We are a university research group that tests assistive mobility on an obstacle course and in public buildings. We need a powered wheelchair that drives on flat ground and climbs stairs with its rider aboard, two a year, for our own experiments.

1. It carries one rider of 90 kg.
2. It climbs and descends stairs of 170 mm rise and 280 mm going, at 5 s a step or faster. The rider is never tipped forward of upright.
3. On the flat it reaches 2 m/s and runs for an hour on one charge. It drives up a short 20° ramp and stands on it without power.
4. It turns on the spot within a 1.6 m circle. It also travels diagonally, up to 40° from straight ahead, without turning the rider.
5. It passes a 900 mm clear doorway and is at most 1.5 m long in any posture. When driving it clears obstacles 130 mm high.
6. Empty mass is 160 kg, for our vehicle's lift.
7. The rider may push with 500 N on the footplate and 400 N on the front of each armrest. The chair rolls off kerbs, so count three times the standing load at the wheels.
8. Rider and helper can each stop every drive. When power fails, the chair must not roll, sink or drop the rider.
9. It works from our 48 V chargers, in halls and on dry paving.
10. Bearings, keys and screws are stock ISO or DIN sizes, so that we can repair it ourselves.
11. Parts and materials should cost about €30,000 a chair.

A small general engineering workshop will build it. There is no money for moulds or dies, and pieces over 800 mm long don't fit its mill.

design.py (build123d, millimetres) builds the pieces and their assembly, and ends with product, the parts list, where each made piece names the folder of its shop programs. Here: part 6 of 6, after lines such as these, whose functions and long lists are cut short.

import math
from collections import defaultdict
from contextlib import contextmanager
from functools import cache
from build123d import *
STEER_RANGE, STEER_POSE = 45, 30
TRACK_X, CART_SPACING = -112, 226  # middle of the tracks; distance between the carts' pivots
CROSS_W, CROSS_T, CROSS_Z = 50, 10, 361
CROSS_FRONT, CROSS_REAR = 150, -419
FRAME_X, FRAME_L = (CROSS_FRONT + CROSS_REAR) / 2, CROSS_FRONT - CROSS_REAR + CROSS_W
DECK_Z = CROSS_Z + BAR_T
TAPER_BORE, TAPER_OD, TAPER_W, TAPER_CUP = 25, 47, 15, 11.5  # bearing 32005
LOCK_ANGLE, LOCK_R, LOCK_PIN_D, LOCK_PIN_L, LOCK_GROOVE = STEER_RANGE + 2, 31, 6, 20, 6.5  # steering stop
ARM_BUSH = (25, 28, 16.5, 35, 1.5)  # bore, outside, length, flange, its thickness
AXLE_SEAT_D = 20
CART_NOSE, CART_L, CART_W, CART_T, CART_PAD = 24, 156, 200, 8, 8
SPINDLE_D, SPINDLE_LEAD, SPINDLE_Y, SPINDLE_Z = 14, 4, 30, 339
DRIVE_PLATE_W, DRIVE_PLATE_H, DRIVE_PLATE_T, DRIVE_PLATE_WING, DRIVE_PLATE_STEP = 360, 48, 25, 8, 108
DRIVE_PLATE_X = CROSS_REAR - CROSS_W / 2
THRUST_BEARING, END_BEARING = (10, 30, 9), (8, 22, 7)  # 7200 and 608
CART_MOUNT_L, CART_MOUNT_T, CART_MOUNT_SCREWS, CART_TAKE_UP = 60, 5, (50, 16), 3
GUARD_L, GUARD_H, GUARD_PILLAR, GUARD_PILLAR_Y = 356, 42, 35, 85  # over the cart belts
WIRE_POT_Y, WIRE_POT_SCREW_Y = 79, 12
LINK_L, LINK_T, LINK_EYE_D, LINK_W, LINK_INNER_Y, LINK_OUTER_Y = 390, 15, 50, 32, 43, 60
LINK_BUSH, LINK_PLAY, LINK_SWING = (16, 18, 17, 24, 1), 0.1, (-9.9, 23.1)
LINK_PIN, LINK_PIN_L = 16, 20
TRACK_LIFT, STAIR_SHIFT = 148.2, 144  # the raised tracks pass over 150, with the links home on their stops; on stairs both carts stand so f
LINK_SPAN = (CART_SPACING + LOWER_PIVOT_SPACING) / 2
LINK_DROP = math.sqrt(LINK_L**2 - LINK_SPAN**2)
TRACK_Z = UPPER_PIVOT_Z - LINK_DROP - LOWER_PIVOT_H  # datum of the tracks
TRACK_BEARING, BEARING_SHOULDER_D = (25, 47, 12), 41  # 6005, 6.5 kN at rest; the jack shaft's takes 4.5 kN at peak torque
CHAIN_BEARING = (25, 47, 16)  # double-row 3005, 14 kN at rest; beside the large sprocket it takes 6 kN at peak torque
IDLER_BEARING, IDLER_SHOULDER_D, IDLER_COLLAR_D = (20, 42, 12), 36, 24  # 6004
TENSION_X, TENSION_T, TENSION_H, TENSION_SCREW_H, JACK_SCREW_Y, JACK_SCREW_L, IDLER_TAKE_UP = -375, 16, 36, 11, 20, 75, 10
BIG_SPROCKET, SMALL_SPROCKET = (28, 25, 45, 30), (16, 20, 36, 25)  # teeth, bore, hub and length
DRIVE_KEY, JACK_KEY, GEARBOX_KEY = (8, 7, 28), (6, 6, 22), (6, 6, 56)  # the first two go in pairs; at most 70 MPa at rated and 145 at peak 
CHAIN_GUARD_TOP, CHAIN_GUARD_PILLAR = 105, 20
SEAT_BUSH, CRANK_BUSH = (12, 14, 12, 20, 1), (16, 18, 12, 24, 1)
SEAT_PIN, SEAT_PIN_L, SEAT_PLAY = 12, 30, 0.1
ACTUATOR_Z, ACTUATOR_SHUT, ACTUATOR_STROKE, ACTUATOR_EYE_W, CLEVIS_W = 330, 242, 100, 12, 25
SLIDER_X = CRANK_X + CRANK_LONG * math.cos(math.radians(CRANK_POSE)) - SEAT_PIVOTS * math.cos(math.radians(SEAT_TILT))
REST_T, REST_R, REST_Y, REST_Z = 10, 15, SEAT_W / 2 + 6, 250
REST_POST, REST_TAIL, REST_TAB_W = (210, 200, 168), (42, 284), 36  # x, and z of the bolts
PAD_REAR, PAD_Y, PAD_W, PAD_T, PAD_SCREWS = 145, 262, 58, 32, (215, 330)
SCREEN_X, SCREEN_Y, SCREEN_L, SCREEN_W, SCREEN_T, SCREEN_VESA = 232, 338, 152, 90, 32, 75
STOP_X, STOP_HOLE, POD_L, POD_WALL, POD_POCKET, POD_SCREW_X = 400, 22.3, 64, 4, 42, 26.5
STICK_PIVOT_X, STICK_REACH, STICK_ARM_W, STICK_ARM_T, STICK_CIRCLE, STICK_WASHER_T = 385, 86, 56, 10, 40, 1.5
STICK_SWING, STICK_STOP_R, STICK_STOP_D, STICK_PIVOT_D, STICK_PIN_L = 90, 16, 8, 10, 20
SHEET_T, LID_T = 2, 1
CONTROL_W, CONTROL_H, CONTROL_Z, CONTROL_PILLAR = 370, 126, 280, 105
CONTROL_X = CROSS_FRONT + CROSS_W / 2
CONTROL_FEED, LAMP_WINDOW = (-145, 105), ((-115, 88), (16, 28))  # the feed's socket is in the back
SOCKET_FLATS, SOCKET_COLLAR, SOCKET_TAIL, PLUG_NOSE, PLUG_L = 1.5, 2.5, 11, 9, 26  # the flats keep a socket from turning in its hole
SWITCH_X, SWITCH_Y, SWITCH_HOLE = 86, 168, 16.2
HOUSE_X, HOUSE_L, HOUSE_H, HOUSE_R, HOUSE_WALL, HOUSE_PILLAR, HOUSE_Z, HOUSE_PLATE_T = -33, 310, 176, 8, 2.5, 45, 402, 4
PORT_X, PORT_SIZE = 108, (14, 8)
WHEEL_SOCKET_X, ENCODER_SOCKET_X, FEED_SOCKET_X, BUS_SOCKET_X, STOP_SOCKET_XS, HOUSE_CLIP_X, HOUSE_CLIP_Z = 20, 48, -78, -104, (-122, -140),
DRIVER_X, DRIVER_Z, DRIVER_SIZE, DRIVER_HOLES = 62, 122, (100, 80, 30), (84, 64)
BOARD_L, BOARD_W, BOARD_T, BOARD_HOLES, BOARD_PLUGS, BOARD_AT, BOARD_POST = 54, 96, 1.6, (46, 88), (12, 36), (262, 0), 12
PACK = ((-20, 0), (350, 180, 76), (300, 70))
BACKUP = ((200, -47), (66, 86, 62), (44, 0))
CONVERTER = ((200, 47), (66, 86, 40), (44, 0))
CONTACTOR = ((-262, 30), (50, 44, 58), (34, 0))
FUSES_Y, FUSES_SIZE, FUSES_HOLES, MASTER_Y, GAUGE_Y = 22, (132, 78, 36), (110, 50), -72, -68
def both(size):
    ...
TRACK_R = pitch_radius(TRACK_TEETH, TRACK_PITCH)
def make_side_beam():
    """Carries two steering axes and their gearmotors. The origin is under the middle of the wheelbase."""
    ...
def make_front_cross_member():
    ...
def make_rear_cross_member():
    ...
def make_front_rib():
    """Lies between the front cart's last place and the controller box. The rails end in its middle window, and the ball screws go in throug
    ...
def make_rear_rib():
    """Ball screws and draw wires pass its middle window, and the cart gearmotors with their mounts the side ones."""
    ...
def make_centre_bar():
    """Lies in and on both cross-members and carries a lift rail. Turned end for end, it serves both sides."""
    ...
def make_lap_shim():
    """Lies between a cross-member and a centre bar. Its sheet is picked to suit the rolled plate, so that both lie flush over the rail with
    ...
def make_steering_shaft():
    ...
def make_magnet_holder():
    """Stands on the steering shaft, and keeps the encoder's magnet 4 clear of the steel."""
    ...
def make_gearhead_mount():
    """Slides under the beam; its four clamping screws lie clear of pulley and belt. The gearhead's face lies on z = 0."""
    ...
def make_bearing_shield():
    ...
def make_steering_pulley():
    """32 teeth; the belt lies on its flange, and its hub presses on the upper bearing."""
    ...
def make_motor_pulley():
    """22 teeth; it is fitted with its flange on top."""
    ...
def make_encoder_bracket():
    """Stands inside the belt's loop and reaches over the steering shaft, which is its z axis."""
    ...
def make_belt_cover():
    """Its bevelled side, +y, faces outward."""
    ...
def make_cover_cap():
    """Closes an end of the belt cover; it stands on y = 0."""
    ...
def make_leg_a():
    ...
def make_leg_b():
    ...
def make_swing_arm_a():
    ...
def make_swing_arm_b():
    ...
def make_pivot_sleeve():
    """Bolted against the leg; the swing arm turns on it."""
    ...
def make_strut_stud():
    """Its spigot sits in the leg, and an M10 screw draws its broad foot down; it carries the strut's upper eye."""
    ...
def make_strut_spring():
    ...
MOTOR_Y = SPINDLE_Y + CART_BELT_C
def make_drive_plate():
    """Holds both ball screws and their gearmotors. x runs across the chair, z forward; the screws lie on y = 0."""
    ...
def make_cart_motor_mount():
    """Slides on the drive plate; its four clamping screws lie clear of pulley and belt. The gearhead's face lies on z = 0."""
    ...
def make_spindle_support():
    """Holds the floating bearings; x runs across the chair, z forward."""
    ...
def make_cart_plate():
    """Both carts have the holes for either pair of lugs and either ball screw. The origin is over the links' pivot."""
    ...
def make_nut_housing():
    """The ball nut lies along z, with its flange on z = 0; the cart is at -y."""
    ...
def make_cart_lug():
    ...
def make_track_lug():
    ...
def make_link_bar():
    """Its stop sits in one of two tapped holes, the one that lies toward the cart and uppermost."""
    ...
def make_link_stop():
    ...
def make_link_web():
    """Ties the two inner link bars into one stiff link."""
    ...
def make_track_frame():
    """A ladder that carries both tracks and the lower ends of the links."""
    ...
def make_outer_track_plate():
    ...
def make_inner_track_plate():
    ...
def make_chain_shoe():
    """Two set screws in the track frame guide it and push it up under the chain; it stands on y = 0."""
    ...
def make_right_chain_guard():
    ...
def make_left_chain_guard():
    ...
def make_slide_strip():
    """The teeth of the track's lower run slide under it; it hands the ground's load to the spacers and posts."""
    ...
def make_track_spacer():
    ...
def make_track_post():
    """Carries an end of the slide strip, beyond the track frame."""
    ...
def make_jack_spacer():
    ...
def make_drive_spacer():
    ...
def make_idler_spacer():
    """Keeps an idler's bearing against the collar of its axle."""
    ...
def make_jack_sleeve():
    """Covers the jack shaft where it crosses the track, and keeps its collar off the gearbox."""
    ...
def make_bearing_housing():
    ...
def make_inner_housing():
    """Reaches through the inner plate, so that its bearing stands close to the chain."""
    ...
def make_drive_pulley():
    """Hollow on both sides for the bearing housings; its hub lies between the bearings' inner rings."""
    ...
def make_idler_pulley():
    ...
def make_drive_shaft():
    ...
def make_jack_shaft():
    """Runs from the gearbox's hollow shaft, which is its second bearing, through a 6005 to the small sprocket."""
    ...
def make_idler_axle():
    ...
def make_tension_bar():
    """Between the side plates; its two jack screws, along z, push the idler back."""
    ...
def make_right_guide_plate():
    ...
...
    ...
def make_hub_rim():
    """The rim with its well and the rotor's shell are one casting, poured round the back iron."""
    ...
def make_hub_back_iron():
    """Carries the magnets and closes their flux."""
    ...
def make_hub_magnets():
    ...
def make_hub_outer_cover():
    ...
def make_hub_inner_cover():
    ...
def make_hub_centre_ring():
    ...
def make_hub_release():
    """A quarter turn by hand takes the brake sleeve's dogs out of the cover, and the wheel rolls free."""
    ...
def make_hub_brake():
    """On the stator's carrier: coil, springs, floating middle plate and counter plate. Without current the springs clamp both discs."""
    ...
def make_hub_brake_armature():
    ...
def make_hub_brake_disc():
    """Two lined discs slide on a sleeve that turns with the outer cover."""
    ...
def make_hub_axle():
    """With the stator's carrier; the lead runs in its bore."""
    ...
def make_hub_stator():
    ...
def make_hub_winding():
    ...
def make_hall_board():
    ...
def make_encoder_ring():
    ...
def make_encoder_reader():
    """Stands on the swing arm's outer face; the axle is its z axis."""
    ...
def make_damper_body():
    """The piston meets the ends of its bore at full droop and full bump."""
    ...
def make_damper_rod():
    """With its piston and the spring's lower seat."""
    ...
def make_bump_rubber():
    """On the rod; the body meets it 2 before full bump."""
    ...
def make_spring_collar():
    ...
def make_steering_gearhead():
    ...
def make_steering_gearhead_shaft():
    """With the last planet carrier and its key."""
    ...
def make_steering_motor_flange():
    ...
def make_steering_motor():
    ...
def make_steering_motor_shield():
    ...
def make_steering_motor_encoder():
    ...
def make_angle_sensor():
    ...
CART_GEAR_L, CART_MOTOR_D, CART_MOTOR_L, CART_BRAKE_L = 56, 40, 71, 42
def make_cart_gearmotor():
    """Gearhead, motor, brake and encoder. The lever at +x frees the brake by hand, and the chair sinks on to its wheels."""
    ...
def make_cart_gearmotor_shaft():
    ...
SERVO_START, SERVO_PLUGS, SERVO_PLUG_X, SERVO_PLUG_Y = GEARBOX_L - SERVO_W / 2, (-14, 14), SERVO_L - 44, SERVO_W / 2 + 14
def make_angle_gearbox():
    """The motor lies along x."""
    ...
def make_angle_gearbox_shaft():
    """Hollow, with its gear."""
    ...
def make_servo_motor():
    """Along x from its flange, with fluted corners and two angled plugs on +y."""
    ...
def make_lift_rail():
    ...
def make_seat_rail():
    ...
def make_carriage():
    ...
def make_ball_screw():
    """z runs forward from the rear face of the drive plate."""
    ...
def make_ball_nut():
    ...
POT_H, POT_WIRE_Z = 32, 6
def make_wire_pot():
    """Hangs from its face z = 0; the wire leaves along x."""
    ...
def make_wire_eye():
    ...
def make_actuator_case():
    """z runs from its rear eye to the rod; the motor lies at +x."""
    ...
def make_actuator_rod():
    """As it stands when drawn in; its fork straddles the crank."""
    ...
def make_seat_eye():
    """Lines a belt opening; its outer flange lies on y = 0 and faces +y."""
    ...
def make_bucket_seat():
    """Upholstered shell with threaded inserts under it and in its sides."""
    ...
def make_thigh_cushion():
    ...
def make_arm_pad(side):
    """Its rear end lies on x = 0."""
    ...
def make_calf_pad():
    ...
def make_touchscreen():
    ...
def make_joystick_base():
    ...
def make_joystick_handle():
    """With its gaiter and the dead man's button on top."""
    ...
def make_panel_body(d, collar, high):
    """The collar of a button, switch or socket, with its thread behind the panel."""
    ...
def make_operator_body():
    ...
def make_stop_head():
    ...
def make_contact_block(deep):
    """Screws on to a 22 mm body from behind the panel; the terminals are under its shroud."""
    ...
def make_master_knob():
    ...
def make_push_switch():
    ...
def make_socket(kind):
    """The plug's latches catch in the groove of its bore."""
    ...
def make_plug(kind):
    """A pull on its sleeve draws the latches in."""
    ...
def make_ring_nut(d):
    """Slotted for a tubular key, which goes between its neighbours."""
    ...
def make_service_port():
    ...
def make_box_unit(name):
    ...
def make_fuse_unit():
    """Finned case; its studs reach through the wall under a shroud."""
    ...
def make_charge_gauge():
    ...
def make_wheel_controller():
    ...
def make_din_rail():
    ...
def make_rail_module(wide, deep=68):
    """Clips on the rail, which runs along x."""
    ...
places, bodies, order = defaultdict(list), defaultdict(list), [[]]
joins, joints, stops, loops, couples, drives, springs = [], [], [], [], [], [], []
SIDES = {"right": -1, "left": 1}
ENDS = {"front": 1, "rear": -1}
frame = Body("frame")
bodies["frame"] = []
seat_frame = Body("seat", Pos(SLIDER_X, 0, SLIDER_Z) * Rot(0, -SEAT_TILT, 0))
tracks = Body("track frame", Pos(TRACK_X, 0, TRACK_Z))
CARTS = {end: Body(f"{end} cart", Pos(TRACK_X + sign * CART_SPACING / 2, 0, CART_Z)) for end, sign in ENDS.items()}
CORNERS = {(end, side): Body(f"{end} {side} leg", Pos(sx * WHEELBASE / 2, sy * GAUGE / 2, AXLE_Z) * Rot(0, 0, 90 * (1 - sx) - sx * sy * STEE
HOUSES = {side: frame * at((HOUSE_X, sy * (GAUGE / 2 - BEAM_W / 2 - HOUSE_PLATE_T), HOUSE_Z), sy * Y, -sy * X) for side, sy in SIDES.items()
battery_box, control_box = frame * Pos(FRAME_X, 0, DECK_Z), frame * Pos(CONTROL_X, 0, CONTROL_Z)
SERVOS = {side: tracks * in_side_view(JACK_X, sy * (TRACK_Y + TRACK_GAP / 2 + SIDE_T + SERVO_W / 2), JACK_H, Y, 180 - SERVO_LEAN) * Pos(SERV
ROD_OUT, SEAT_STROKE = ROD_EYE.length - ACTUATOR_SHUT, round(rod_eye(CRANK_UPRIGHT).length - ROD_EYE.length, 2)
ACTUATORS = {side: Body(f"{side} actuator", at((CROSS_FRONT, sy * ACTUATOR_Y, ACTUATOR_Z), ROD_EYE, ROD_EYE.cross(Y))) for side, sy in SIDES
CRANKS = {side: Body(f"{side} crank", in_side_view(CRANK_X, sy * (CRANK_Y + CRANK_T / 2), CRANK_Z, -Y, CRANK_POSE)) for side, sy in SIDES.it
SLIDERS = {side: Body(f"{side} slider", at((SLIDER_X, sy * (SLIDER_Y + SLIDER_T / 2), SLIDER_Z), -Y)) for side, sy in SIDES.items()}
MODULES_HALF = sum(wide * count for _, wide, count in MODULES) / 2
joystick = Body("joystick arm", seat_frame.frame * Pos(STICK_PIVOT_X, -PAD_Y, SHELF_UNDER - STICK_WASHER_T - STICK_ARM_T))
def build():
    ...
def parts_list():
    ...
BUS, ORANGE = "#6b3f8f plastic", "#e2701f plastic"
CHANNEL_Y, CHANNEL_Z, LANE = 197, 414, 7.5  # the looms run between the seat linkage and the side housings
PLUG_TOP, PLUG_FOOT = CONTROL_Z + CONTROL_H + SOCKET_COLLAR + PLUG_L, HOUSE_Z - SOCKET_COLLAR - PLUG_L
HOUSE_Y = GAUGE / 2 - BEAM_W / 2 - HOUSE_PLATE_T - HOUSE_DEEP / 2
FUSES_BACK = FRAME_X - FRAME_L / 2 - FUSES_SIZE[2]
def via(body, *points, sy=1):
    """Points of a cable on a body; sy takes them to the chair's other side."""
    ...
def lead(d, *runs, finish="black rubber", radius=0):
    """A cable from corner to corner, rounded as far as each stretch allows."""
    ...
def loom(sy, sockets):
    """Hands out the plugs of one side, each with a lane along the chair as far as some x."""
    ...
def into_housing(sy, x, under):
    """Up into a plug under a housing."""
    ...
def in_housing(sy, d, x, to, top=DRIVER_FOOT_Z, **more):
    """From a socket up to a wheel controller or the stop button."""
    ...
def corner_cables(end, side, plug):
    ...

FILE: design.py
def side_cables(side, plug):
    sy = SIDES[side]
    for z, loop in zip(SERVO_PLUGS, ([(118, 178)], [(36, 372), (36, 300), (104, 272), (92, 204)])):
        servo, y = SERVOS[side], sy * SERVOS[side].point(0, 0, sy * z)[1]
        outlet = via(servo, (SERVO_PLUG_X - (72 if len(loop) == 1 else 36), SERVO_PLUG_Y, sy * z), (SERVO_PLUG_X, SERVO_PLUG_Y, sy * z))
        yield lead(8, plug(8, 118), via(frame, *[(x, y, h) for x, h in loop[:-1]], sy=sy), via(tracks, (loop[-1][0] - TRACK_X, y, loop[-1][1] - TRACK_Z), sy=sy), outlet, finish=ORANGE, radius=50)
    for end in ENDS:
        yield from corner_cables(end, side, plug)
    yield lead(5, plug(5, BUS_SOCKET_X + 45), via(frame, (BUS_SOCKET_X, 236, 400), (BUS_SOCKET_X, 232, PLUG_FOOT - 18), sy=sy), into_housing(sy, BUS_SOCKET_X, 18), finish=BUS)
    yield in_housing(sy, 3, BUS_SOCKET_X, BUS_SOCKET_X, finish=BUS)
    for x in both(1):
        yield lead(3, via(frame, *[(HOUSE_X + x * along, HOUSE_Y, HOUSE_Z + up) for along, up in ((PORT_X, HOUSE_H - 9), (PORT_X, DRIVER_Z + 25), (DRIVER_X + DRIVER_SIZE[0] / 2 - 14, DRIVER_Z + 25))], sy=sy))
    for d, z, finish in ((8, 0, "black rubber"), (5, 25, BUS)):
        yield lead(d, via(frame, *[(HOUSE_X + x, HOUSE_Y + 6, HOUSE_Z + DRIVER_Z + z) for x in both(DRIVER_X - DRIVER_SIZE[0] / 2 + 14)], sy=sy), finish=finish)
    yield lead(9, via(frame, *[(x, FUSES_Y + sy * 30, 398) for x in (FUSES_BACK, FUSES_BACK - 36)]), via(frame, (FUSES_BACK - 36, 186, 398), (-215, 186, 398), (-160, 236, 378), (-135, 242, PLUG_FOOT - 42), sy=sy),
               into_housing(sy, FEED_SOCKET_X, 42))
    yield in_housing(sy, 6, FEED_SOCKET_X, FEED_SOCKET_X - 8)
    tip = DRIVE_PLATE_X + DRIVE_PLATE_WING + CART_MOUNT_T + CART_GEAR_L + CART_MOTOR_L + CART_BRAKE_L
    yield lead(7, plug(7, tip + 75), via(frame, (tip + 36, MOTOR_Y, SPINDLE_Z), (tip, MOTOR_Y, SPINDLE_Z), sy=sy))
    pot, under, flank = DRIVE_PLATE_X + DRIVE_PLATE_T / 2, CROSS_Z - DRIVE_PLATE_H, WIRE_POT_Y + WIRE_POT_SCREW_Y + 7
    yield lead(4, plug(4, pot + 90), via(frame, (pot + 45, 168, under - 30), (pot, 160, under - 30), (pot, 130, under - 18), (pot, flank, under - 18), sy=sy))
    yield lead(0.8, via(frame, (pot + 24, WIRE_POT_Y, under - POT_WIRE_Z), sy=sy), via(CARTS["front" if sy > 0 else "rear"], (CART_NOSE - CART_L / 2 - 4.5, WIRE_POT_Y, -7), sy=sy), finish="bright steel")
    yield lead(6, plug(6, CROSS_FRONT - 45), via(ACTUATORS[side], (20, 56, 40), (20, 19, 40), sy=-sy))


def down_the_post(sy, k):
    """From a loom, in a loop past the seat's rear pivot, and up beside an armrest's post."""
    x, y = REST_POST[0] - REST_TAB_W / 2 - 5 - 8 * k, CHANNEL_Y + 2 + 7 * k
    return via(seat_frame, (-10, y, 22), (x + 36, y, 12), (x, REST_Y + 4, 80), (x, REST_Y + 4, 212), sy=sy)


def seat_cables(plug):
    yield lead(5, plug(5, SLIDER_X - 20), down_the_post(-1, 0), via(seat_frame, (REST_POST[0] - 20, 262, 216), (STICK_PIVOT_X - 40, PAD_Y, 204), sy=-1), via(joystick, (STICK_REACH, 0, -26), (STICK_REACH, 0, STICK_ARM_T)))
    back = SCREEN_X - SCREEN_L / 2
    yield lead(6, plug(6, SLIDER_X - 20), down_the_post(-1, 1), via(seat_frame, (back - 36, 290, 214), (back - 36, 322, SHELF_UNDER + 16), (back, 322, SHELF_UNDER + 16), sy=-1))
    helper = (HOUSE_X - HOUSE_L / 2 + 32, HOUSE_Z + HOUSE_STOP_Z - 20)
    from_fuses = via(frame, (FUSES_BACK, FUSES_Y, 398), (FUSES_BACK - 20, FUSES_Y, 398), (FUSES_BACK - 20, 178, 410), (-185, 180, 410))
    from_armrest = via(seat_frame, (STOP_X - 20, PAD_Y, SHELF_UNDER - 10), (STOP_X - 50, PAD_Y, SHELF_UNDER - 10), (REST_POST[0] - 20, 262, 216)) + down_the_post(1, 0)[::-1] + via(frame, (SLIDER_X - 20, 226, 420), (-185, 226, 410))
    for dx, x, run in zip(both(3), STOP_SOCKET_XS, (from_fuses, from_armrest)):
        yield lead(3.5, run, via(frame, (x - 20, 233, 398), (x, 233, PLUG_FOOT - 14)), into_housing(1, x, 14))
        yield in_housing(1, 3.5, x, helper[0] - dx, helper[1])


def battery_cables():
    end, (pack_x, _), (pack_l, _, pack_h) = FRAME_L / 2, *PACK[:2]
    rear, over, studs, sockets = pack_x - pack_l / 2, SHEET_T + pack_h + 3.5, 10 - FRAME_L / 2, FRAME_L / 2 - SOCKET_TAIL
    contactor, board, x = CONTACTOR[0][0] - CONTACTOR[1][0] / 2, SHEET_T + BOARD_POST + BOARD_T + 10, BOARD_AT[0]
    (power, z), (signal, _) = BATTERY_SOCKETS
    (near, far), (right, left), coil = (x + dx for dx in both(BOARD_PLUGS[0])), both(BOARD_PLUGS[1]), SHEET_T + CONTACTOR[1][2]

    def inside(d, *points, finish="red plastic"):
        return lead(d, via(battery_box, *points), finish=finish)

    def forward(d, y, *points):
        return inside(d, (studs, FUSES_Y - 12, 46), (contactor + 6, 0, 50), (rear - 40, y, over), *points)

    yield inside(8, (rear, MASTER_Y, MASTER_Z), (SHEET_T + 38 - end, MASTER_Y, MASTER_Z))
    yield inside(8, (studs - 3, MASTER_Y + 20, 38), (studs - 3, FUSES_Y - 18, 38))
    yield inside(8, (rear, -22, 24), (contactor + 24, -22, 24), (studs, 10, 34), finish="black rubber")
    yield inside(5, (rear, MASTER_Y, CHARGE_Z), (-sockets, MASTER_Y, CHARGE_Z))
    for high in (34, 46):
        yield inside(8, (studs, FUSES_Y + 6, high), (contactor, FUSES_Y + 6, high))
    for y, (centre, size, _) in ((-6, CONVERTER), (-30, BACKUP)):
        yield forward(4, y, (centre[0], math.copysign(24, centre[1]), over), (centre[0], math.copysign(24, centre[1]), SHEET_T + size[2]))
    for y, high in zip((-40, -46), GAUGE_ZS):
        yield forward(3, y, (x - 60, y - 28, over), (x - 10, GAUGE_Y, over), (x + 14, GAUGE_Y, high), (end, GAUGE_Y, high))
    supply = (CONVERTER[0][0], 12, SHEET_T + CONVERTER[1][2]), (CONVERTER[0][0], 12, 72), (x - 14, -20, 72)
    yield inside(4, *supply, (x + 4, power, 44), (x + 18, power, z), (sockets, power, z))
    yield inside(2, *supply, (x, BATTERY_LAMP[0], 46), (x + 18, *BATTERY_LAMP), (end - 13, *BATTERY_LAMP))
    # the stop board's six plugs: supply, contactor's coil, enable and brakes; buttons, reset, computer
    yield inside(3, (CONVERTER[0][0] + CONVERTER[1][0] / 2, left, 38), (near, left, 38), (near, left, board))
    yield inside(3, (x, left, board), (x, left, over), (CONTACTOR[0][0], left, over), (CONTACTOR[0][0], left, coil))
    yield forward(3, 4, (far, left - 8, over), (far, left, 50), (far, left, board))
    yield inside(4, (far, left, board), (far, left, 50), (far, signal, 50), (far + 6, signal, z), (sockets, signal, z))
    yield forward(3, -12, (near, right, over), (near, right, board))
    yield inside(3, (x, right, board), (x, right, over), (x - 40, 16, over), (CONTACTOR[0][0], 16, over), (CONTACTOR[0][0], 16, coil))
    for along in (x, far):
        yield inside(3, (along, right, board), (along, right, 44), (far + 6, signal, z), (sockets, signal, z))


def control_cables(sockets):
    """The 48 V feed, the two leads from the battery box, and the wires from the sockets down to the modules."""
    (y, z), back, modules = CONTROL_FEED, CONTROL_X - SOCKET_COLLAR - PLUG_L, SHEET_T + 75
    yield lead(14, via(frame, (FUSES_BACK, FUSES_Y - 30, 440), (FUSES_BACK - 62, FUSES_Y - 30, 440), (FUSES_BACK - 62, -170, 384), (-40, -170, 384), (60, y, CONTROL_Z + z), (back, y, CONTROL_Z + z)))
    yield lead(8, via(control_box, (SOCKET_TAIL, y, z), (30, y + 10, z), (30, 0, z), (30, 10, modules)))
    for k, ((x, y), (from_y, z)) in enumerate(zip(sockets[::-1], BATTERY_SOCKETS)):
        x, start, top = CONTROL_X + x, CONTROL_X + SOCKET_COLLAR + PLUG_L, PLUG_TOP + 26 - 8 * k
        turn = start + 16 if k else x + 32
        yield lead(5, via(frame, (start, from_y, DECK_Z + z), (turn, from_y, DECK_Z + z), (turn, from_y - 22 * k, top), (x, y, top), (x, y, PLUG_TOP)))
    for x, y in SOCKETS:
        yield lead(4, via(control_box, (x, y, CONTROL_H - SOCKET_TAIL), (x, y, modules)))
    for side in both(1):
        yield lead(3, via(control_box, (SWITCH_X, side * SWITCH_Y, CONTROL_H - 13), (SWITCH_X, side * SWITCH_Y, 60), (SWITCH_X, side * MODULES_HALF, 60)))


def wiring():
    plugs = {"right": loom(-1, SOCKETS[2:14]), "left": loom(1, SOCKETS[:13:-1])}
    return [*battery_cables(), *control_cables(SOCKETS[:2]), *side_cables("right", plugs["right"]), *side_cables("left", plugs["left"]), *seat_cables(plugs["right"])]


if __name__ == "__main__":
    build()
    assembly = Compound(children=[
        *[spot * make_rear_cross_member() for spot in places["Rear cross-member"]],  # Rear cross-member
        *[spot * make_drive_plate() for spot in places["Drive plate"]],  # Drive plate
        *[spot * make_centre_bar() for spot in places["Centre bar"]],  # Centre bar
        *[spot * make_lap_shim() for spot in places["Lap shim"]],  # Lap shim
        *[spot * make_front_cross_member() for spot in places["Front cross-member"]],  # Front cross-member
        *[spot * make_front_rib() for spot in places["Front rib"]],  # Front rib
        *[spot * make_rear_rib() for spot in places["Rear rib"]],  # Rear rib
        *[spot * make_cart_plate() for spot in places["Cart plate"]],  # Cart plate
        *[spot * make_cart_lug() for spot in places["Cart lug"]],  # Cart lug
        *[spot * make_nut_housing() for spot in places["Nut housing"]],  # Nut housing
        *[spot * make_cart_motor_mount() for spot in places["Cart motor mount"]],  # Cart motor mount
        *[spot * make_belt_guard() for spot in places["Belt guard"]],  # Belt guard
        *[spot * make_spindle_support() for spot in places["Spindle support"]],  # Spindle support
        *[spot * make_track_frame() for spot in places["Track frame"]],  # Track frame
        *[spot * make_track_lug() for spot in places["Track lug"]],  # Track lug
        *[spot * make_link_bar() for spot in places["Link bar"]],  # Link bar
        *[spot * make_link_stop() for spot in places["Link stop"]],  # Link stop
        *[spot * make_link_web() for spot in places["Link web"]],  # Link web
        *[spot * make_outer_track_plate() for spot in places["Outer track plate"]],  # Outer track plate
        *[spot * make_inner_track_plate() for spot in places["Inner track plate"]],  # Inner track plate
        *[spot * make_bearing_housing() for spot in places["Bearing housing"]],  # Bearing housing
        *[spot * make_inner_housing() for spot in places["Inner housing"]],  # Inner housing
        *[spot * make_drive_shaft() for spot in places["Drive shaft"]],  # Drive shaft
        *[spot * make_drive_pulley() for spot in places["Drive pulley"]],  # Drive pulley
        *[spot * make_jack_shaft() for spot in places["Jack shaft"]],  # Jack shaft
        *[spot * make_jack_sleeve() for spot in places["Jack sleeve"]],  # Jack sleeve
        *[spot * make_idler_pulley() for spot in places["Idler pulley"]],  # Idler pulley
        *[spot * make_idler_axle() for spot in places["Idler axle"]],  # Idler axle
        *[spot * make_idler_spacer() for spot in places["Idler spacer"]],  # Idler spacer
        *[spot * make_tension_bar() for spot in places["Tension bar"]],  # Tension bar
        *[spot * make_slide_strip() for spot in places["Slide strip"]],  # Slide strip
        *[spot * make_track_spacer() for spot in places["Track spacer"]],  # Track spacer
        *[spot * make_track_post() for spot in places["Track post"]],  # Track post
        *[spot * make_jack_spacer() for spot in places["Jack spacer"]],  # Jack spacer
        *[spot * make_drive_spacer() for spot in places["Drive spacer"]],  # Drive spacer
        *[spot * make_chain_shoe() for spot in places["Chain shoe"]],  # Chain shoe
        *[spot * make_right_chain_guard() for spot in places["Right chain guard"]],  # Right chain guard

        *[spot * make_left_chain_guard() for spot in places["Left chain guard"]],  # Left chain guard
        *[spot * make_right_guide_plate() for spot in places["Right guide plate"]],  # Right guide plate
        *[spot * make_slider_plate() for spot in places["Slider plate"]],  # Slider plate
        *[spot * make_bell_crank() for spot in places["Bell crank"]],  # Bell crank
        *[spot * make_crank_stud() for spot in places["Crank stud"]],  # Crank stud
        *[spot * make_seat_post() for spot in places["Seat post"]],  # Seat post
        *[spot * make_actuator_lug() for spot in places["Actuator lug"]],  # Actuator lug
        *[spot * make_left_guide_plate() for spot in places["Left guide plate"]],  # Left guide plate
        *[spot * make_side_beam() for spot in places["Side beam"]],  # Side beam
        *[spot * make_gearhead_mount() for spot in places["Gearhead mount"]],  # Gearhead mount
        *[spot * make_leg_a() for spot in places["Leg A"]],  # Leg A
        *[spot * make_steering_shaft() for spot in places["Steering shaft"]],  # Steering shaft
        *[spot * make_magnet_holder() for spot in places["Magnet holder"]],  # Magnet holder
        *[spot * make_bearing_shield() for spot in places["Bearing shield"]],  # Bearing shield
        *[spot * make_swing_arm_a() for spot in places["Swing arm A"]],  # Swing arm A
        *[spot * make_pivot_sleeve() for spot in places["Pivot sleeve"]],  # Pivot sleeve
        *[spot * make_strut_spring() for spot in places["Strut spring"]],  # Strut spring
        *[spot * make_strut_stud() for spot in places["Strut stud"]],  # Strut stud
        *[spot * make_steering_pulley() for spot in places["Steering pulley"]],  # Steering pulley
        *[spot * make_motor_pulley() for spot in places["Motor pulley"]],  # Motor pulley
        *[spot * make_encoder_bracket() for spot in places["Encoder bracket"]],  # Encoder bracket
        *[spot * make_leg_b() for spot in places["Leg B"]],  # Leg B
        *[spot * make_swing_arm_b() for spot in places["Swing arm B"]],  # Swing arm B
        *[spot * make_cover_cap() for spot in places["Cover cap"]],  # Cover cap
        *[spot * make_belt_cover() for spot in places["Belt cover"]],  # Belt cover
        *[spot * make_controller_plate() for spot in places["Controller plate"]],  # Controller plate
        *[spot * make_right_controller_housing() for spot in places["Right controller housing"]],  # Right controller housing
        *[spot * make_left_controller_housing() for spot in places["Left controller housing"]],  # Left controller housing
        *[spot * make_battery_tray() for spot in places["Battery tray"]],  # Battery tray
        *[spot * make_stop_board() for spot in places["Stop board"]],  # Stop board
        *[spot * make_battery_lid() for spot in places["Battery lid"]],  # Battery lid
        *[spot * make_battery_side() for spot in places["Battery side"]],  # Battery side
        *[spot * make_controller_tray() for spot in places["Controller tray"]],  # Controller tray
        *[spot * make_controller_lid() for spot in places["Controller lid"]],  # Controller lid
        *[spot * make_seat_plate() for spot in places["Seat plate"]],  # Seat plate
        *[spot * make_seat_lug() for spot in places["Seat lug"]],  # Seat lug
        *[spot * make_leg_rest_hoop() for spot in places["Leg rest hoop"]],  # Leg rest hoop
        *[spot * make_crush_sleeve() for spot in places["Crush sleeve"]],  # Crush sleeve
        *[spot * make_shin_tube() for spot in places["Shin tube"]],  # Shin tube
        *[spot * make_foot_bracket() for spot in places["Foot bracket"]],  # Foot bracket
        *[spot * make_calf_plate() for spot in places["Calf plate"]],  # Calf plate
        *[spot * make_footplate() for spot in places["Footplate"]],  # Footplate
        *[spot * make_right_armrest_frame() for spot in places["Right armrest frame"]],  # Right armrest frame
        *[spot * make_screen_plate() for spot in places["Screen plate"]],  # Screen plate
        *[spot * make_joystick_arm() for spot in places["Joystick arm"]],  # Joystick arm
        *[spot * make_left_armrest_frame() for spot in places["Left armrest frame"]],  # Left armrest frame
        *[spot * make_stop_button_pod() for spot in places["Stop button pod"]],  # Stop button pod
        *[spot * make_hub_axle() for spot in places["Hub axle"]],  # Hub axle
        *[spot * make_hub_stator() for spot in places["Hub stator"]],  # Hub stator
        *[spot * make_hub_winding() for spot in places["Hub winding"]],  # Hub winding
        *[spot * make_hall_board() for spot in places["Hall board"]],  # Hall board
        *[spot * make_hub_rim() for spot in places["Hub rim"]],  # Hub rim
        *[spot * make_hub_back_iron() for spot in places["Hub back iron"]],  # Hub back iron
        *[spot * make_hub_magnets() for spot in places["Hub magnets"]],  # Hub magnets
        *[spot * make_hub_inner_cover() for spot in places["Hub inner cover"]],  # Hub inner cover
        *[spot * make_hub_outer_cover() for spot in places["Hub outer cover"]],  # Hub outer cover
        *[spot * make_hub_centre_ring() for spot in places["Hub centre ring"]],  # Hub centre ring
        *[spot * make_hub_release() for spot in places["Hub release"]],  # Hub release
        *[spot * make_hub_brake() for spot in places["Hub brake"]],  # Hub brake
        *[spot * make_hub_brake_armature() for spot in places["Hub brake armature"]],  # Hub brake armature
        *[spot * make_hub_brake_disc() for spot in places["Hub brake disc"]],  # Hub brake disc
        *[spot * make_button_screw(5, 16) for spot in places["Hub cover screw"]],  # Hub cover screw
        *[spot * make_inner_ring(*HUB_BEARING) for spot in places["Hub bearing inner ring"]],  # Hub bearing inner ring
        *[spot * make_outer_ring(*HUB_BEARING) for spot in places["Hub bearing outer ring"]],  # Hub bearing outer ring
        *[spot * make_tyre() for spot in places["Tyre"]],  # Tyre
        *[spot * make_encoder_ring() for spot in places["Encoder ring"]],  # Encoder ring
        *[spot * make_encoder_reader() for spot in places["Encoder reader"]],  # Encoder reader
        *[spot * make_damper_body() for spot in places["Damper body"]],  # Damper body
        *[spot * make_damper_rod() for spot in places["Damper rod"]],  # Damper rod
        *[spot * make_bump_rubber() for spot in places["Bump rubber"]],  # Bump rubber
        *[spot * make_spring_collar() for spot in places["Spring collar"]],  # Spring collar
        *[spot * make_steering_gearhead() for spot in places["Steering gearhead"]],  # Steering gearhead
        *[spot * make_steering_gearhead_shaft() for spot in places["Steering gearhead shaft"]],  # Steering gearhead shaft
        *[spot * make_steering_motor_flange() for spot in places["Steering motor flange"]],  # Steering motor flange
        *[spot * make_steering_motor() for spot in places["Steering motor"]],  # Steering motor
        *[spot * make_steering_motor_shield() for spot in places["Steering motor shield"]],  # Steering motor shield
        *[spot * make_steering_motor_encoder() for spot in places["Steering motor encoder"]],  # Steering motor encoder
        *[spot * make_angle_sensor() for spot in places["Steering angle sensor"]],  # Steering angle sensor
        *[spot * make_steering_belt() for spot in places["Steering belt"]],  # Steering belt
        *[spot * make_taper_cup() for spot in places["Taper bearing cup"]],  # Taper bearing cup
        *[spot * make_taper_cone() for spot in places["Taper bearing cone"]],  # Taper bearing cone
        *[spot * make_inner_ring(*THRUST_BEARING, 17) for spot in places["Bearing 7200 inner ring"]],  # Bearing 7200 inner ring
        *[spot * make_outer_ring(*THRUST_BEARING, 17) for spot in places["Bearing 7200 outer ring"]],  # Bearing 7200 outer ring
        *[spot * make_inner_ring(*END_BEARING, 12.5) for spot in places["Bearing 608 inner ring"]],  # Bearing 608 inner ring
        *[spot * make_outer_ring(*END_BEARING, 12.5) for spot in places["Bearing 608 outer ring"]],  # Bearing 608 outer ring
        *[spot * make_inner_ring(*IDLER_BEARING, 27) for spot in places["Bearing 6004 inner ring"]],  # Bearing 6004 inner ring
        *[spot * make_outer_ring(*IDLER_BEARING, 27) for spot in places["Bearing 6004 outer ring"]],  # Bearing 6004 outer ring
        *[spot * make_inner_ring(*TRACK_BEARING, 32) for spot in places["Bearing 6005 inner ring"]],  # Bearing 6005 inner ring
        *[spot * make_outer_ring(*TRACK_BEARING, 32) for spot in places["Bearing 6005 outer ring"]],  # Bearing 6005 outer ring
        *[spot * make_inner_ring(*CHAIN_BEARING, 32) for spot in places["Bearing 3005 inner ring"]],  # Bearing 3005 inner ring
        *[spot * make_outer_ring(*CHAIN_BEARING, 32) for spot in places["Bearing 3005 outer ring"]],  # Bearing 3005 outer ring
        *[spot * make_cart_gearmotor() for spot in places["Cart gearmotor"]],  # Cart gearmotor
        *[spot * make_cart_gearmotor_shaft() for spot in places["Cart gearmotor shaft"]],  # Cart gearmotor shaft
        *[spot * make_ball_screw() for spot in places["Ball screw"]],  # Ball screw
        *[spot * make_ball_nut() for spot in places["Ball nut"]],  # Ball nut
        *[spot * make_cart_pulley(True) for spot in places["Spindle pulley"]],  # Spindle pulley
        *[spot * make_cart_pulley(False) for spot in places["Cart motor pulley"]],  # Cart motor pulley
        *[spot * make_cart_belt() for spot in places["Cart belt"]],  # Cart belt
        *[spot * make_lift_rail() for spot in places["Lift rail"]],  # Lift rail
        *[spot * make_seat_rail() for spot in places["Seat rail"]],  # Seat rail
        *[spot * make_carriage() for spot in places["Carriage"]],  # Carriage
        *[spot * make_wire_pot() for spot in places["Draw-wire potentiometer"]],  # Draw-wire potentiometer
        *[spot * make_wire_eye() for spot in places["Wire eye"]],  # Wire eye
        *[spot * make_servo_motor() for spot in places["Servo motor"]],  # Servo motor
        *[spot * make_angle_gearbox() for spot in places["Angle gearbox"]],  # Angle gearbox
        *[spot * make_angle_gearbox_shaft() for spot in places["Angle gearbox shaft"]],  # Angle gearbox shaft
        *[spot * make_track() for spot in places["Track"]],  # Track
        *[spot * make_chain() for spot in places["Chain"]],  # Chain
        *[spot * make_sprocket(*BIG_SPROCKET, DRIVE_KEY[0]) for spot in places["Large sprocket"]],  # Large sprocket
        *[spot * make_sprocket(*SMALL_SPROCKET, JACK_KEY[0]) for spot in places["Small sprocket"]],  # Small sprocket
        *[spot * make_actuator_case() for spot in places["Actuator case"]],  # Actuator case
        *[spot * make_actuator_rod() for spot in places["Actuator rod"]],  # Actuator rod
        *[spot * make_bucket_seat() for spot in places["Bucket seat"]],  # Bucket seat
        *[spot * make_seat_eye() for spot in places["Seat eye"]],  # Seat eye
        *[spot * make_thigh_cushion() for spot in places["Thigh cushion"]],  # Thigh cushion
        *[spot * make_arm_pad("right") for spot in places["Right arm pad"]],  # Right arm pad
        *[spot * make_arm_pad("left") for spot in places["Left arm pad"]],  # Left arm pad
        *[spot * make_calf_pad() for spot in places["Calf pad"]],  # Calf pad
        *[spot * make_touchscreen() for spot in places["Touchscreen"]],  # Touchscreen
        *[spot * make_joystick_base() for spot in places["Joystick base"]],  # Joystick base
        *[spot * make_joystick_handle() for spot in places["Joystick handle"]],  # Joystick handle
        *[spot * make_operator_body() for spot in places["Stop button body"]],  # Stop button body
        *[spot * make_stop_head() for spot in places["Stop button head"]],  # Stop button head
        *[spot * make_contact_block(38) for spot in places["Stop button contacts"]],  # Stop button contacts
        *[spot * make_contact_block(58) for spot in places["Armrest stop contacts"]],  # Armrest stop contacts
        *[spot * make_operator_body() for spot in places["Master switch body"]],  # Master switch body
        *[spot * make_master_knob() for spot in places["Master switch knob"]],  # Master switch knob
        *[spot * make_contact_block(38) for spot in places["Master switch contacts"]],  # Master switch contacts
        *[spot * make_box_unit("Battery pack") for spot in places["Battery pack"]],  # Battery pack
        *[spot * make_box_unit("Backup battery") for spot in places["Backup battery"]],  # Backup battery
        *[spot * make_box_unit("Converter") for spot in places["Converter"]],  # Converter
        *[spot * make_box_unit("Contactor") for spot in places["Contactor"]],  # Contactor
        *[spot * make_fuse_unit() for spot in places["Fuse unit"]],  # Fuse unit
        *[spot * make_charge_gauge() for spot in places["Charge gauge"]],  # Charge gauge
        *[spot * make_wheel_controller() for spot in places["Wheel controller"]],  # Wheel controller
        *[spot * make_rail_module(90, 78) for spot in places["Industrial PC"]],  # Industrial PC
        *[spot * make_rail_module(24) for spot in places["CANopen module"]],  # CANopen module
        *[spot * make_rail_module(24) for spot in places["DC motor module"]],  # DC motor module
        *[spot * make_rail_module(24) for spot in places["Servo module"]],  # Servo module
        *[spot * make_rail_module(12) for spot in places["Analogue input module"]],  # Analogue input module
        *[spot * make_rail_module(12) for spot in places["Digital input module"]],  # Digital input module
        *[spot * make_rail_module(12) for spot in places["Digital output module"]],  # Digital output module
        *[spot * make_din_rail() for spot in places["DIN rail"]],  # DIN rail
        *[spot * make_socket("Motor") for spot in places["Motor socket"]],  # Motor socket
        *[spot * make_plug("Motor") for spot in places["Motor plug"]],  # Motor plug
        *[spot * make_socket("Servo") for spot in places["Servo socket"]],  # Servo socket
        *[spot * make_plug("Servo") for spot in places["Servo plug"]],  # Servo plug
        *[spot * make_socket("Signal") for spot in places["Signal socket"]],  # Signal socket
        *[spot * make_plug("Signal") for spot in places["Signal plug"]],  # Signal plug
        *[spot * make_socket("Bus") for spot in places["Bus socket"]],  # Bus socket
        *[spot * make_plug("Bus") for spot in places["Bus plug"]],  # Bus plug
        *[spot * make_socket("Power") for spot in places["Power socket"]],  # Power socket
        *[spot * make_plug("Power") for spot in places["Power plug"]],  # Power plug
        *[spot * make_socket("Wheel") for spot in places["Wheel socket"]],  # Wheel socket
        *[spot * make_plug("Wheel") for spot in places["Wheel plug"]],  # Wheel plug
        *[spot * make_socket("Charge") for spot in places["Charge socket"]],  # Charge socket
        *[spot * make_push_switch() for spot in places["Push switch"]],  # Push switch
        *[spot * make_panel_body(8, 10, 3) for spot in places["Panel lamp"]],  # Panel lamp
        *[spot * make_panel_body(12, 15, 6) for spot in places["Vent plug"]],  # Vent plug
        *[spot * make_ring_nut(8) for spot in places["Ring nut M8"]],  # Ring nut M8
        *[spot * make_ring_nut(12) for spot in places["Ring nut M12"]],  # Ring nut M12
        *[spot * make_ring_nut(16) for spot in places["Ring nut M16"]],  # Ring nut M16
        *[spot * make_ring_nut(22) for spot in places["Ring nut M22"]],  # Ring nut M22
        *[spot * make_service_port() for spot in places["Service port"]],  # Service port
        *[spot * make_lamp_window() for spot in places["Lamp window"]],  # Lamp window
        *[spot * make_battery_seal() for spot in places["Battery seal"]],  # Battery seal
        *[spot * make_controller_seal() for spot in places["Controller seal"]],  # Controller seal
        *[spot * make_housing_seal() for spot in places["Housing seal"]],  # Housing seal
        *[spot * make_cable_clip() for spot in places["Cable clip"]],  # Cable clip
        *[spot * make_standoff(3, BOARD_POST) for spot in places["Pillar M3x12"]],  # Pillar M3x12
        *[spot * make_standoff(4, CONTROL_PILLAR) for spot in places["Pillar M4x105"]],  # Pillar M4x105
        *[spot * make_standoff(4, CHAIN_GUARD_PILLAR, 6) for spot in places["Male pillar M4x20"]],  # Male pillar M4x20
        *[spot * make_standoff(4, GUARD_PILLAR, 6) for spot in places["Male pillar M4x35"]],  # Male pillar M4x35
        *[spot * make_standoff(4, HOUSE_PILLAR, 6) for spot in places["Male pillar M4x45"]],  # Male pillar M4x45
        *[spot * make_flanged_bush(*ARM_BUSH) for spot in places["Arm bush"]],  # Arm bush
        *[spot * make_flanged_bush(*LINK_BUSH) for spot in places["Link bush"]],  # Link bush
        *[spot * make_flanged_bush(*SEAT_BUSH) for spot in places["Seat bush"]],  # Seat bush
        *[spot * make_flanged_bush(*CRANK_BUSH) for spot in places["Crank bush"]],  # Crank bush
        *[spot * make_circlip(30) for spot in places["Circlip 30"]],  # Circlip 30
        *[spot * make_circlip(47) for spot in places["Circlip 47"]],  # Circlip 47
        *[spot * make_bearing_nut(16, 32, 10, 4) for spot in places["Bearing nut"]],  # Bearing nut
        *[spot * make_bearing_nut(10, 18, 7.5, 3) for spot in places["Spindle nut"]],  # Spindle nut
        *[spot * make_cap_screw(6, JACK_SCREW_L) for spot in places["Jack screw"]],  # Jack screw
        *[spot * make_tube_plug() for spot in places["Tube plug"]],  # Tube plug
        *[spot * make_shoulder_screw(LINK_PIN, LINK_PIN_L, 12, 18) for spot in places["Link pin"]],  # Link pin
        *[spot * make_shoulder_screw(SEAT_PIN, SEAT_PIN_L + 2 * SEAT_PLAY, 10, 16) for spot in places["Seat pin"]],  # Seat pin
        *[spot * make_shoulder_screw(SEAT_PIN, CLEVIS_W + 2 * SEAT_PLAY, 10, 16) for spot in places["Actuator pin"]],  # Actuator pin
        *[spot * make_shoulder_screw(12, 30, 10, 16) for spot in places["Strut pin"]],  # Strut pin
        *[spot * make_shoulder_screw(STICK_PIVOT_D, STICK_PIN_L, 8, 13) for spot in places["Joystick pin"]],  # Joystick pin
        *[spot * make_washer(10.2, 22, STICK_WASHER_T) for spot in places["Friction washer"]],  # Friction washer
        *[spot * make_disc_springs() for spot in places["Disc spring stack"]],  # Disc spring stack
        *[spot * make_grooved_pin(STICK_STOP_D, 16) for spot in places["Stop pin"]],  # Stop pin
        *[spot * make_dowel(LOCK_PIN_D, LOCK_PIN_L) for spot in places["Steering stop pin"]],  # Steering stop pin
        *[spot * make_loom_holder() for spot in places["Loom holder"]],  # Loom holder
        *[spot * make_washer(8.4, 24, 2) for spot in places["Large washer M8"]],  # Large washer M8
        *[spot * make_washer(10.5, 30, 2.5) for spot in places["Large washer M10"]],  # Large washer M10
        *[spot * make_washer(5.5, 18, 2) for spot in places["Large washer M5"]],  # Large washer M5
        *[spot * make_key(TAPER_BORE, 8, 7, 20) for spot in places["Key 8x7x20"]],  # Key 8x7x20
        *[spot * make_key(AXLE_SEAT_D, 6, 6, 32) for spot in places["Key 6x6x32"]],  # Key 6x6x32
        *[spot * make_key(BIG_SPROCKET[1], *DRIVE_KEY) for spot in places["Key 8x7x28"]],  # Key 8x7x28
        *[spot * make_key(SMALL_SPROCKET[1], *JACK_KEY) for spot in places["Key 6x6x22"]],  # Key 6x6x22
        *[spot * make_key(SMALL_SPROCKET[1], *GEARBOX_KEY) for spot in places["Key 6x6x56"]],  # Key 6x6x56
        *[spot * make_button_screw(3, 6) for spot in places["Button screw M3x6"]],  # Button screw M3x6
        *[spot * make_button_screw(4, 8) for spot in places["Button screw M4x8"]],  # Button screw M4x8
        *[spot * make_button_screw(4, 12) for spot in places["Button screw M4x12"]],  # Button screw M4x12
        *[spot * make_button_screw(4, 16) for spot in places["Button screw M4x16"]],  # Button screw M4x16
        *[spot * make_button_screw(4, 20) for spot in places["Button screw M4x20"]],  # Button screw M4x20
        *[spot * make_button_screw(5, 10) for spot in places["Button screw M5x10"]],  # Button screw M5x10
        *[spot * make_button_screw(5, 12) for spot in places["Button screw M5x12"]],  # Button screw M5x12
        *[spot * make_button_screw(5, 16) for spot in places["Button screw M5x16"]],  # Button screw M5x16
        *[spot * make_button_screw(6, 12) for spot in places["Button screw M6x12"]],  # Button screw M6x12
        *[spot * make_button_screw(6, 20) for spot in places["Button screw M6x20"]],  # Button screw M6x20
        *[spot * make_button_screw(6, 25) for spot in places["Button screw M6x25"]],  # Button screw M6x25
        *[spot * make_button_screw(6, 50) for spot in places["Button screw M6x50"]],  # Button screw M6x50
        *[spot * make_button_screw(8, 16) for spot in places["Button screw M8x16"]],  # Button screw M8x16
        *[spot * make_button_screw(8, 20) for spot in places["Button screw M8x20"]],  # Button screw M8x20
        *[spot * make_button_screw(10, 20) for spot in places["Button screw M10x20"]],  # Button screw M10x20
        *[spot * make_cap_screw(3, 12) for spot in places["Cap screw M3x12"]],  # Cap screw M3x12
        *[spot * make_cap_screw(4, 8) for spot in places["Cap screw M4x8"]],  # Cap screw M4x8
        *[spot * make_cap_screw(4, 16) for spot in places["Cap screw M4x16"]],  # Cap screw M4x16
        *[spot * make_cap_screw(4, 20) for spot in places["Cap screw M4x20"]],  # Cap screw M4x20
        *[spot * make_cap_screw(4, 40) for spot in places["Cap screw M4x40"]],  # Cap screw M4x40
        *[spot * make_cap_screw(4, 50) for spot in places["Cap screw M4x50"]],  # Cap screw M4x50
        *[spot * make_cap_screw(5, 16) for spot in places["Cap screw M5x16"]],  # Cap screw M5x16
        *[spot * make_cap_screw(5, 20) for spot in places["Cap screw M5x20"]],  # Cap screw M5x20
        *[spot * make_cap_screw(6, 20) for spot in places["Cap screw M6x20"]],  # Cap screw M6x20
        *[spot * make_cap_screw(6, 75) for spot in places["Cap screw M6x75"]],  # Cap screw M6x75
        *[spot * make_cap_screw(8, 30) for spot in places["Cap screw M8x30"]],  # Cap screw M8x30
        *[spot * make_cap_screw(10, 30) for spot in places["Cap screw M10x30"]],  # Cap screw M10x30
        *[spot * make_cap_screw(12, 60) for spot in places["Cap screw M12x60"]],  # Cap screw M12x60
        *[spot * make_clinch_nut() for spot in places["Clinch nut M4"]],  # Clinch nut M4
        *[spot * make_countersunk_screw(4, 12) for spot in places["Countersunk screw M4x12"]],  # Countersunk screw M4x12
        *[spot * make_countersunk_screw(5, 16) for spot in places["Countersunk screw M5x16"]],  # Countersunk screw M5x16
        *[spot * make_countersunk_screw(6, 20) for spot in places["Countersunk screw M6x20"]],  # Countersunk screw M6x20
        *[spot * make_countersunk_screw(6, 25) for spot in places["Countersunk screw M6x25"]],  # Countersunk screw M6x25
        *[spot * make_countersunk_screw(8, 18) for spot in places["Countersunk screw M8x18"]],  # Countersunk screw M8x18
        *[spot * make_countersunk_screw(8, 20) for spot in places["Countersunk screw M8x20"]],  # Countersunk screw M8x20
        *[spot * make_countersunk_screw(8, 40) for spot in places["Countersunk screw M8x40"]],  # Countersunk screw M8x40
        *[spot * make_countersunk_screw(10, 20) for spot in places["Countersunk screw M10x20"]],  # Countersunk screw M10x20
        *[spot * make_hexagon_bolt(8, 25, 5.3) for spot in places["Hexagon bolt M8x25"]],  # Hexagon bolt M8x25
        *[spot * make_nut(4, 3.2, 1.8) for spot in places["Lock nut M4"]],  # Lock nut M4
        *[spot * make_nut(6, 5.2, 1.8) for spot in places["Lock nut M6"]],  # Lock nut M6
        *[spot * make_nut(8, 6.8, 2.4) for spot in places["Lock nut M8"]],  # Lock nut M8
        *[spot * make_nut(10, 8.4, 3) for spot in places["Lock nut M10"]],  # Lock nut M10
        *[spot * make_magnet() for spot in places["Magnet 6x2.5"]],  # Magnet 6x2.5
        *[spot * make_set_screw(3, 5) for spot in places["Set screw M3x5"]],  # Set screw M3x5
        *[spot * make_set_screw(4, 6) for spot in places["Set screw M4x6"]],  # Set screw M4x6
        *[spot * make_set_screw(6, 30) for spot in places["Set screw M6x30"]],  # Set screw M6x30
        *[spot * make_nut(12, 6) for spot in places["Thin nut M12"]],  # Thin nut M12
        *[spot * make_washer(4.3, 9, 0.8) for spot in places["Washer M4"]],  # Washer M4
        *[spot * make_washer(5.3, 10, 1) for spot in places["Washer M5"]],  # Washer M5
        *[spot * make_washer(6.4, 12, 1.6) for spot in places["Washer M6"]],  # Washer M6
        *[spot * make_washer(8.4, 16, 1.6) for spot in places["Washer M8"]],  # Washer M8
        *[spot * make_washer(10.5, 20, 2) for spot in places["Washer M10"]],  # Washer M10
        *[spot * make_washer(17, 30, 3) for spot in places["Washer M16"]],  # Washer M16
    ])

    # The tracks are nose-heavy: their front stays on the floor until the link stops pick it up, and these then draw it level.
    NOSE_DOWN = {0: 0, 35: 2.6, 70: 4.6, 105: 2.7, 130: 1.1, TRACK_LIFT: 0}  # what that adds to the outer links' swing, by the tracks' rise

    def lifted(rise, shift=0):
        """The carts spread about the tracks' middle, which moves forward by shift."""
        spread, shift = math.sqrt(LINK_L**2 - (LINK_DROP - rise) ** 2) - LINK_SPAN, shift + rise / 8
        swing = math.degrees(math.asin(LINK_DROP / LINK_L) - math.asin((LINK_DROP - rise) / LINK_L)) + NOSE_DOWN[rise]
        return {"front cart": round(shift + spread, 2), "rear cart": round(shift - spread, 2), "right outer link": round(swing, 2)}

    def steered(angle):
        return {f"{end} {side} steering": round(sx * sy * (STEER_POSE - angle), 1) for end, sx in ENDS.items() for side, sy in SIDES.items()}

    def reclined(rise):
        """The seat comes upright as the tracks rise."""
        return {f"{side} seat stroke": round(0.99 * SEAT_STROKE * rise / TRACK_LIFT, 1) for side in SIDES}

    product = {
        "name": "Wheel-and-track stair-climbing wheelchair",
        "yearly": 2,
        "pieces": parts_list(),
        "bodies": dict(bodies),
        "joins": joins,
        "joints": joints,
        "stops": stops,
        "loops": loops,
        "couples": couples,
        "springs": springs,
        "drives": drives,
        "rolls": {"along": [1, 0, 0], "wheels": [[f"{end} {side} wheel", f"Tyre-{k + 1}"] for k, (side, end) in enumerate((side, end) for side in SIDES for end in ENDS)]},
        "tools": [{"on": "Bucket seat-1", "at": seat_frame.point(150, 0, 200), "payload_kg": 90}],  # the rider
        "carries": [{"on": ["Bucket seat-1"], "newtons": 900}],
        "cables": wiring(),
        "order": order[0],
        "show": [
            *[{"move": lifted(rise) | reclined(rise) | steered(STEER_POSE * (1 - rise / TRACK_LIFT)), "seconds": 0.25, "steady": True} for rise in sorted(NOSE_DOWN)[1:]],
            {"move": {"roll": 600}, "seconds": 1.4},
            *[{"move": lifted(rise) | reclined(rise), "seconds": 0.25, "steady": True} for rise in sorted(NOSE_DOWN)[-2::-1]],
            {"move": lifted(0, STAIR_SHIFT), "seconds": 0.7},
            {"move": {"roll": 0} | {f"{side} track": round(-math.degrees(600 / TRACK_R)) for side in SIDES}, "seconds": 1.8},
            {"move": lifted(0) | steered(STEER_POSE) | {"joystick swing": STICK_SWING}, "seconds": 0.8},
        ],
        "spec": {"grams": 160000, "volts": 48, "loads": [{"on": "Footplate-1", "newtons": 500}, *[{"on": f"{side.title()} arm pad-1", "newtons": 400} for side in SIDES]]},
    }
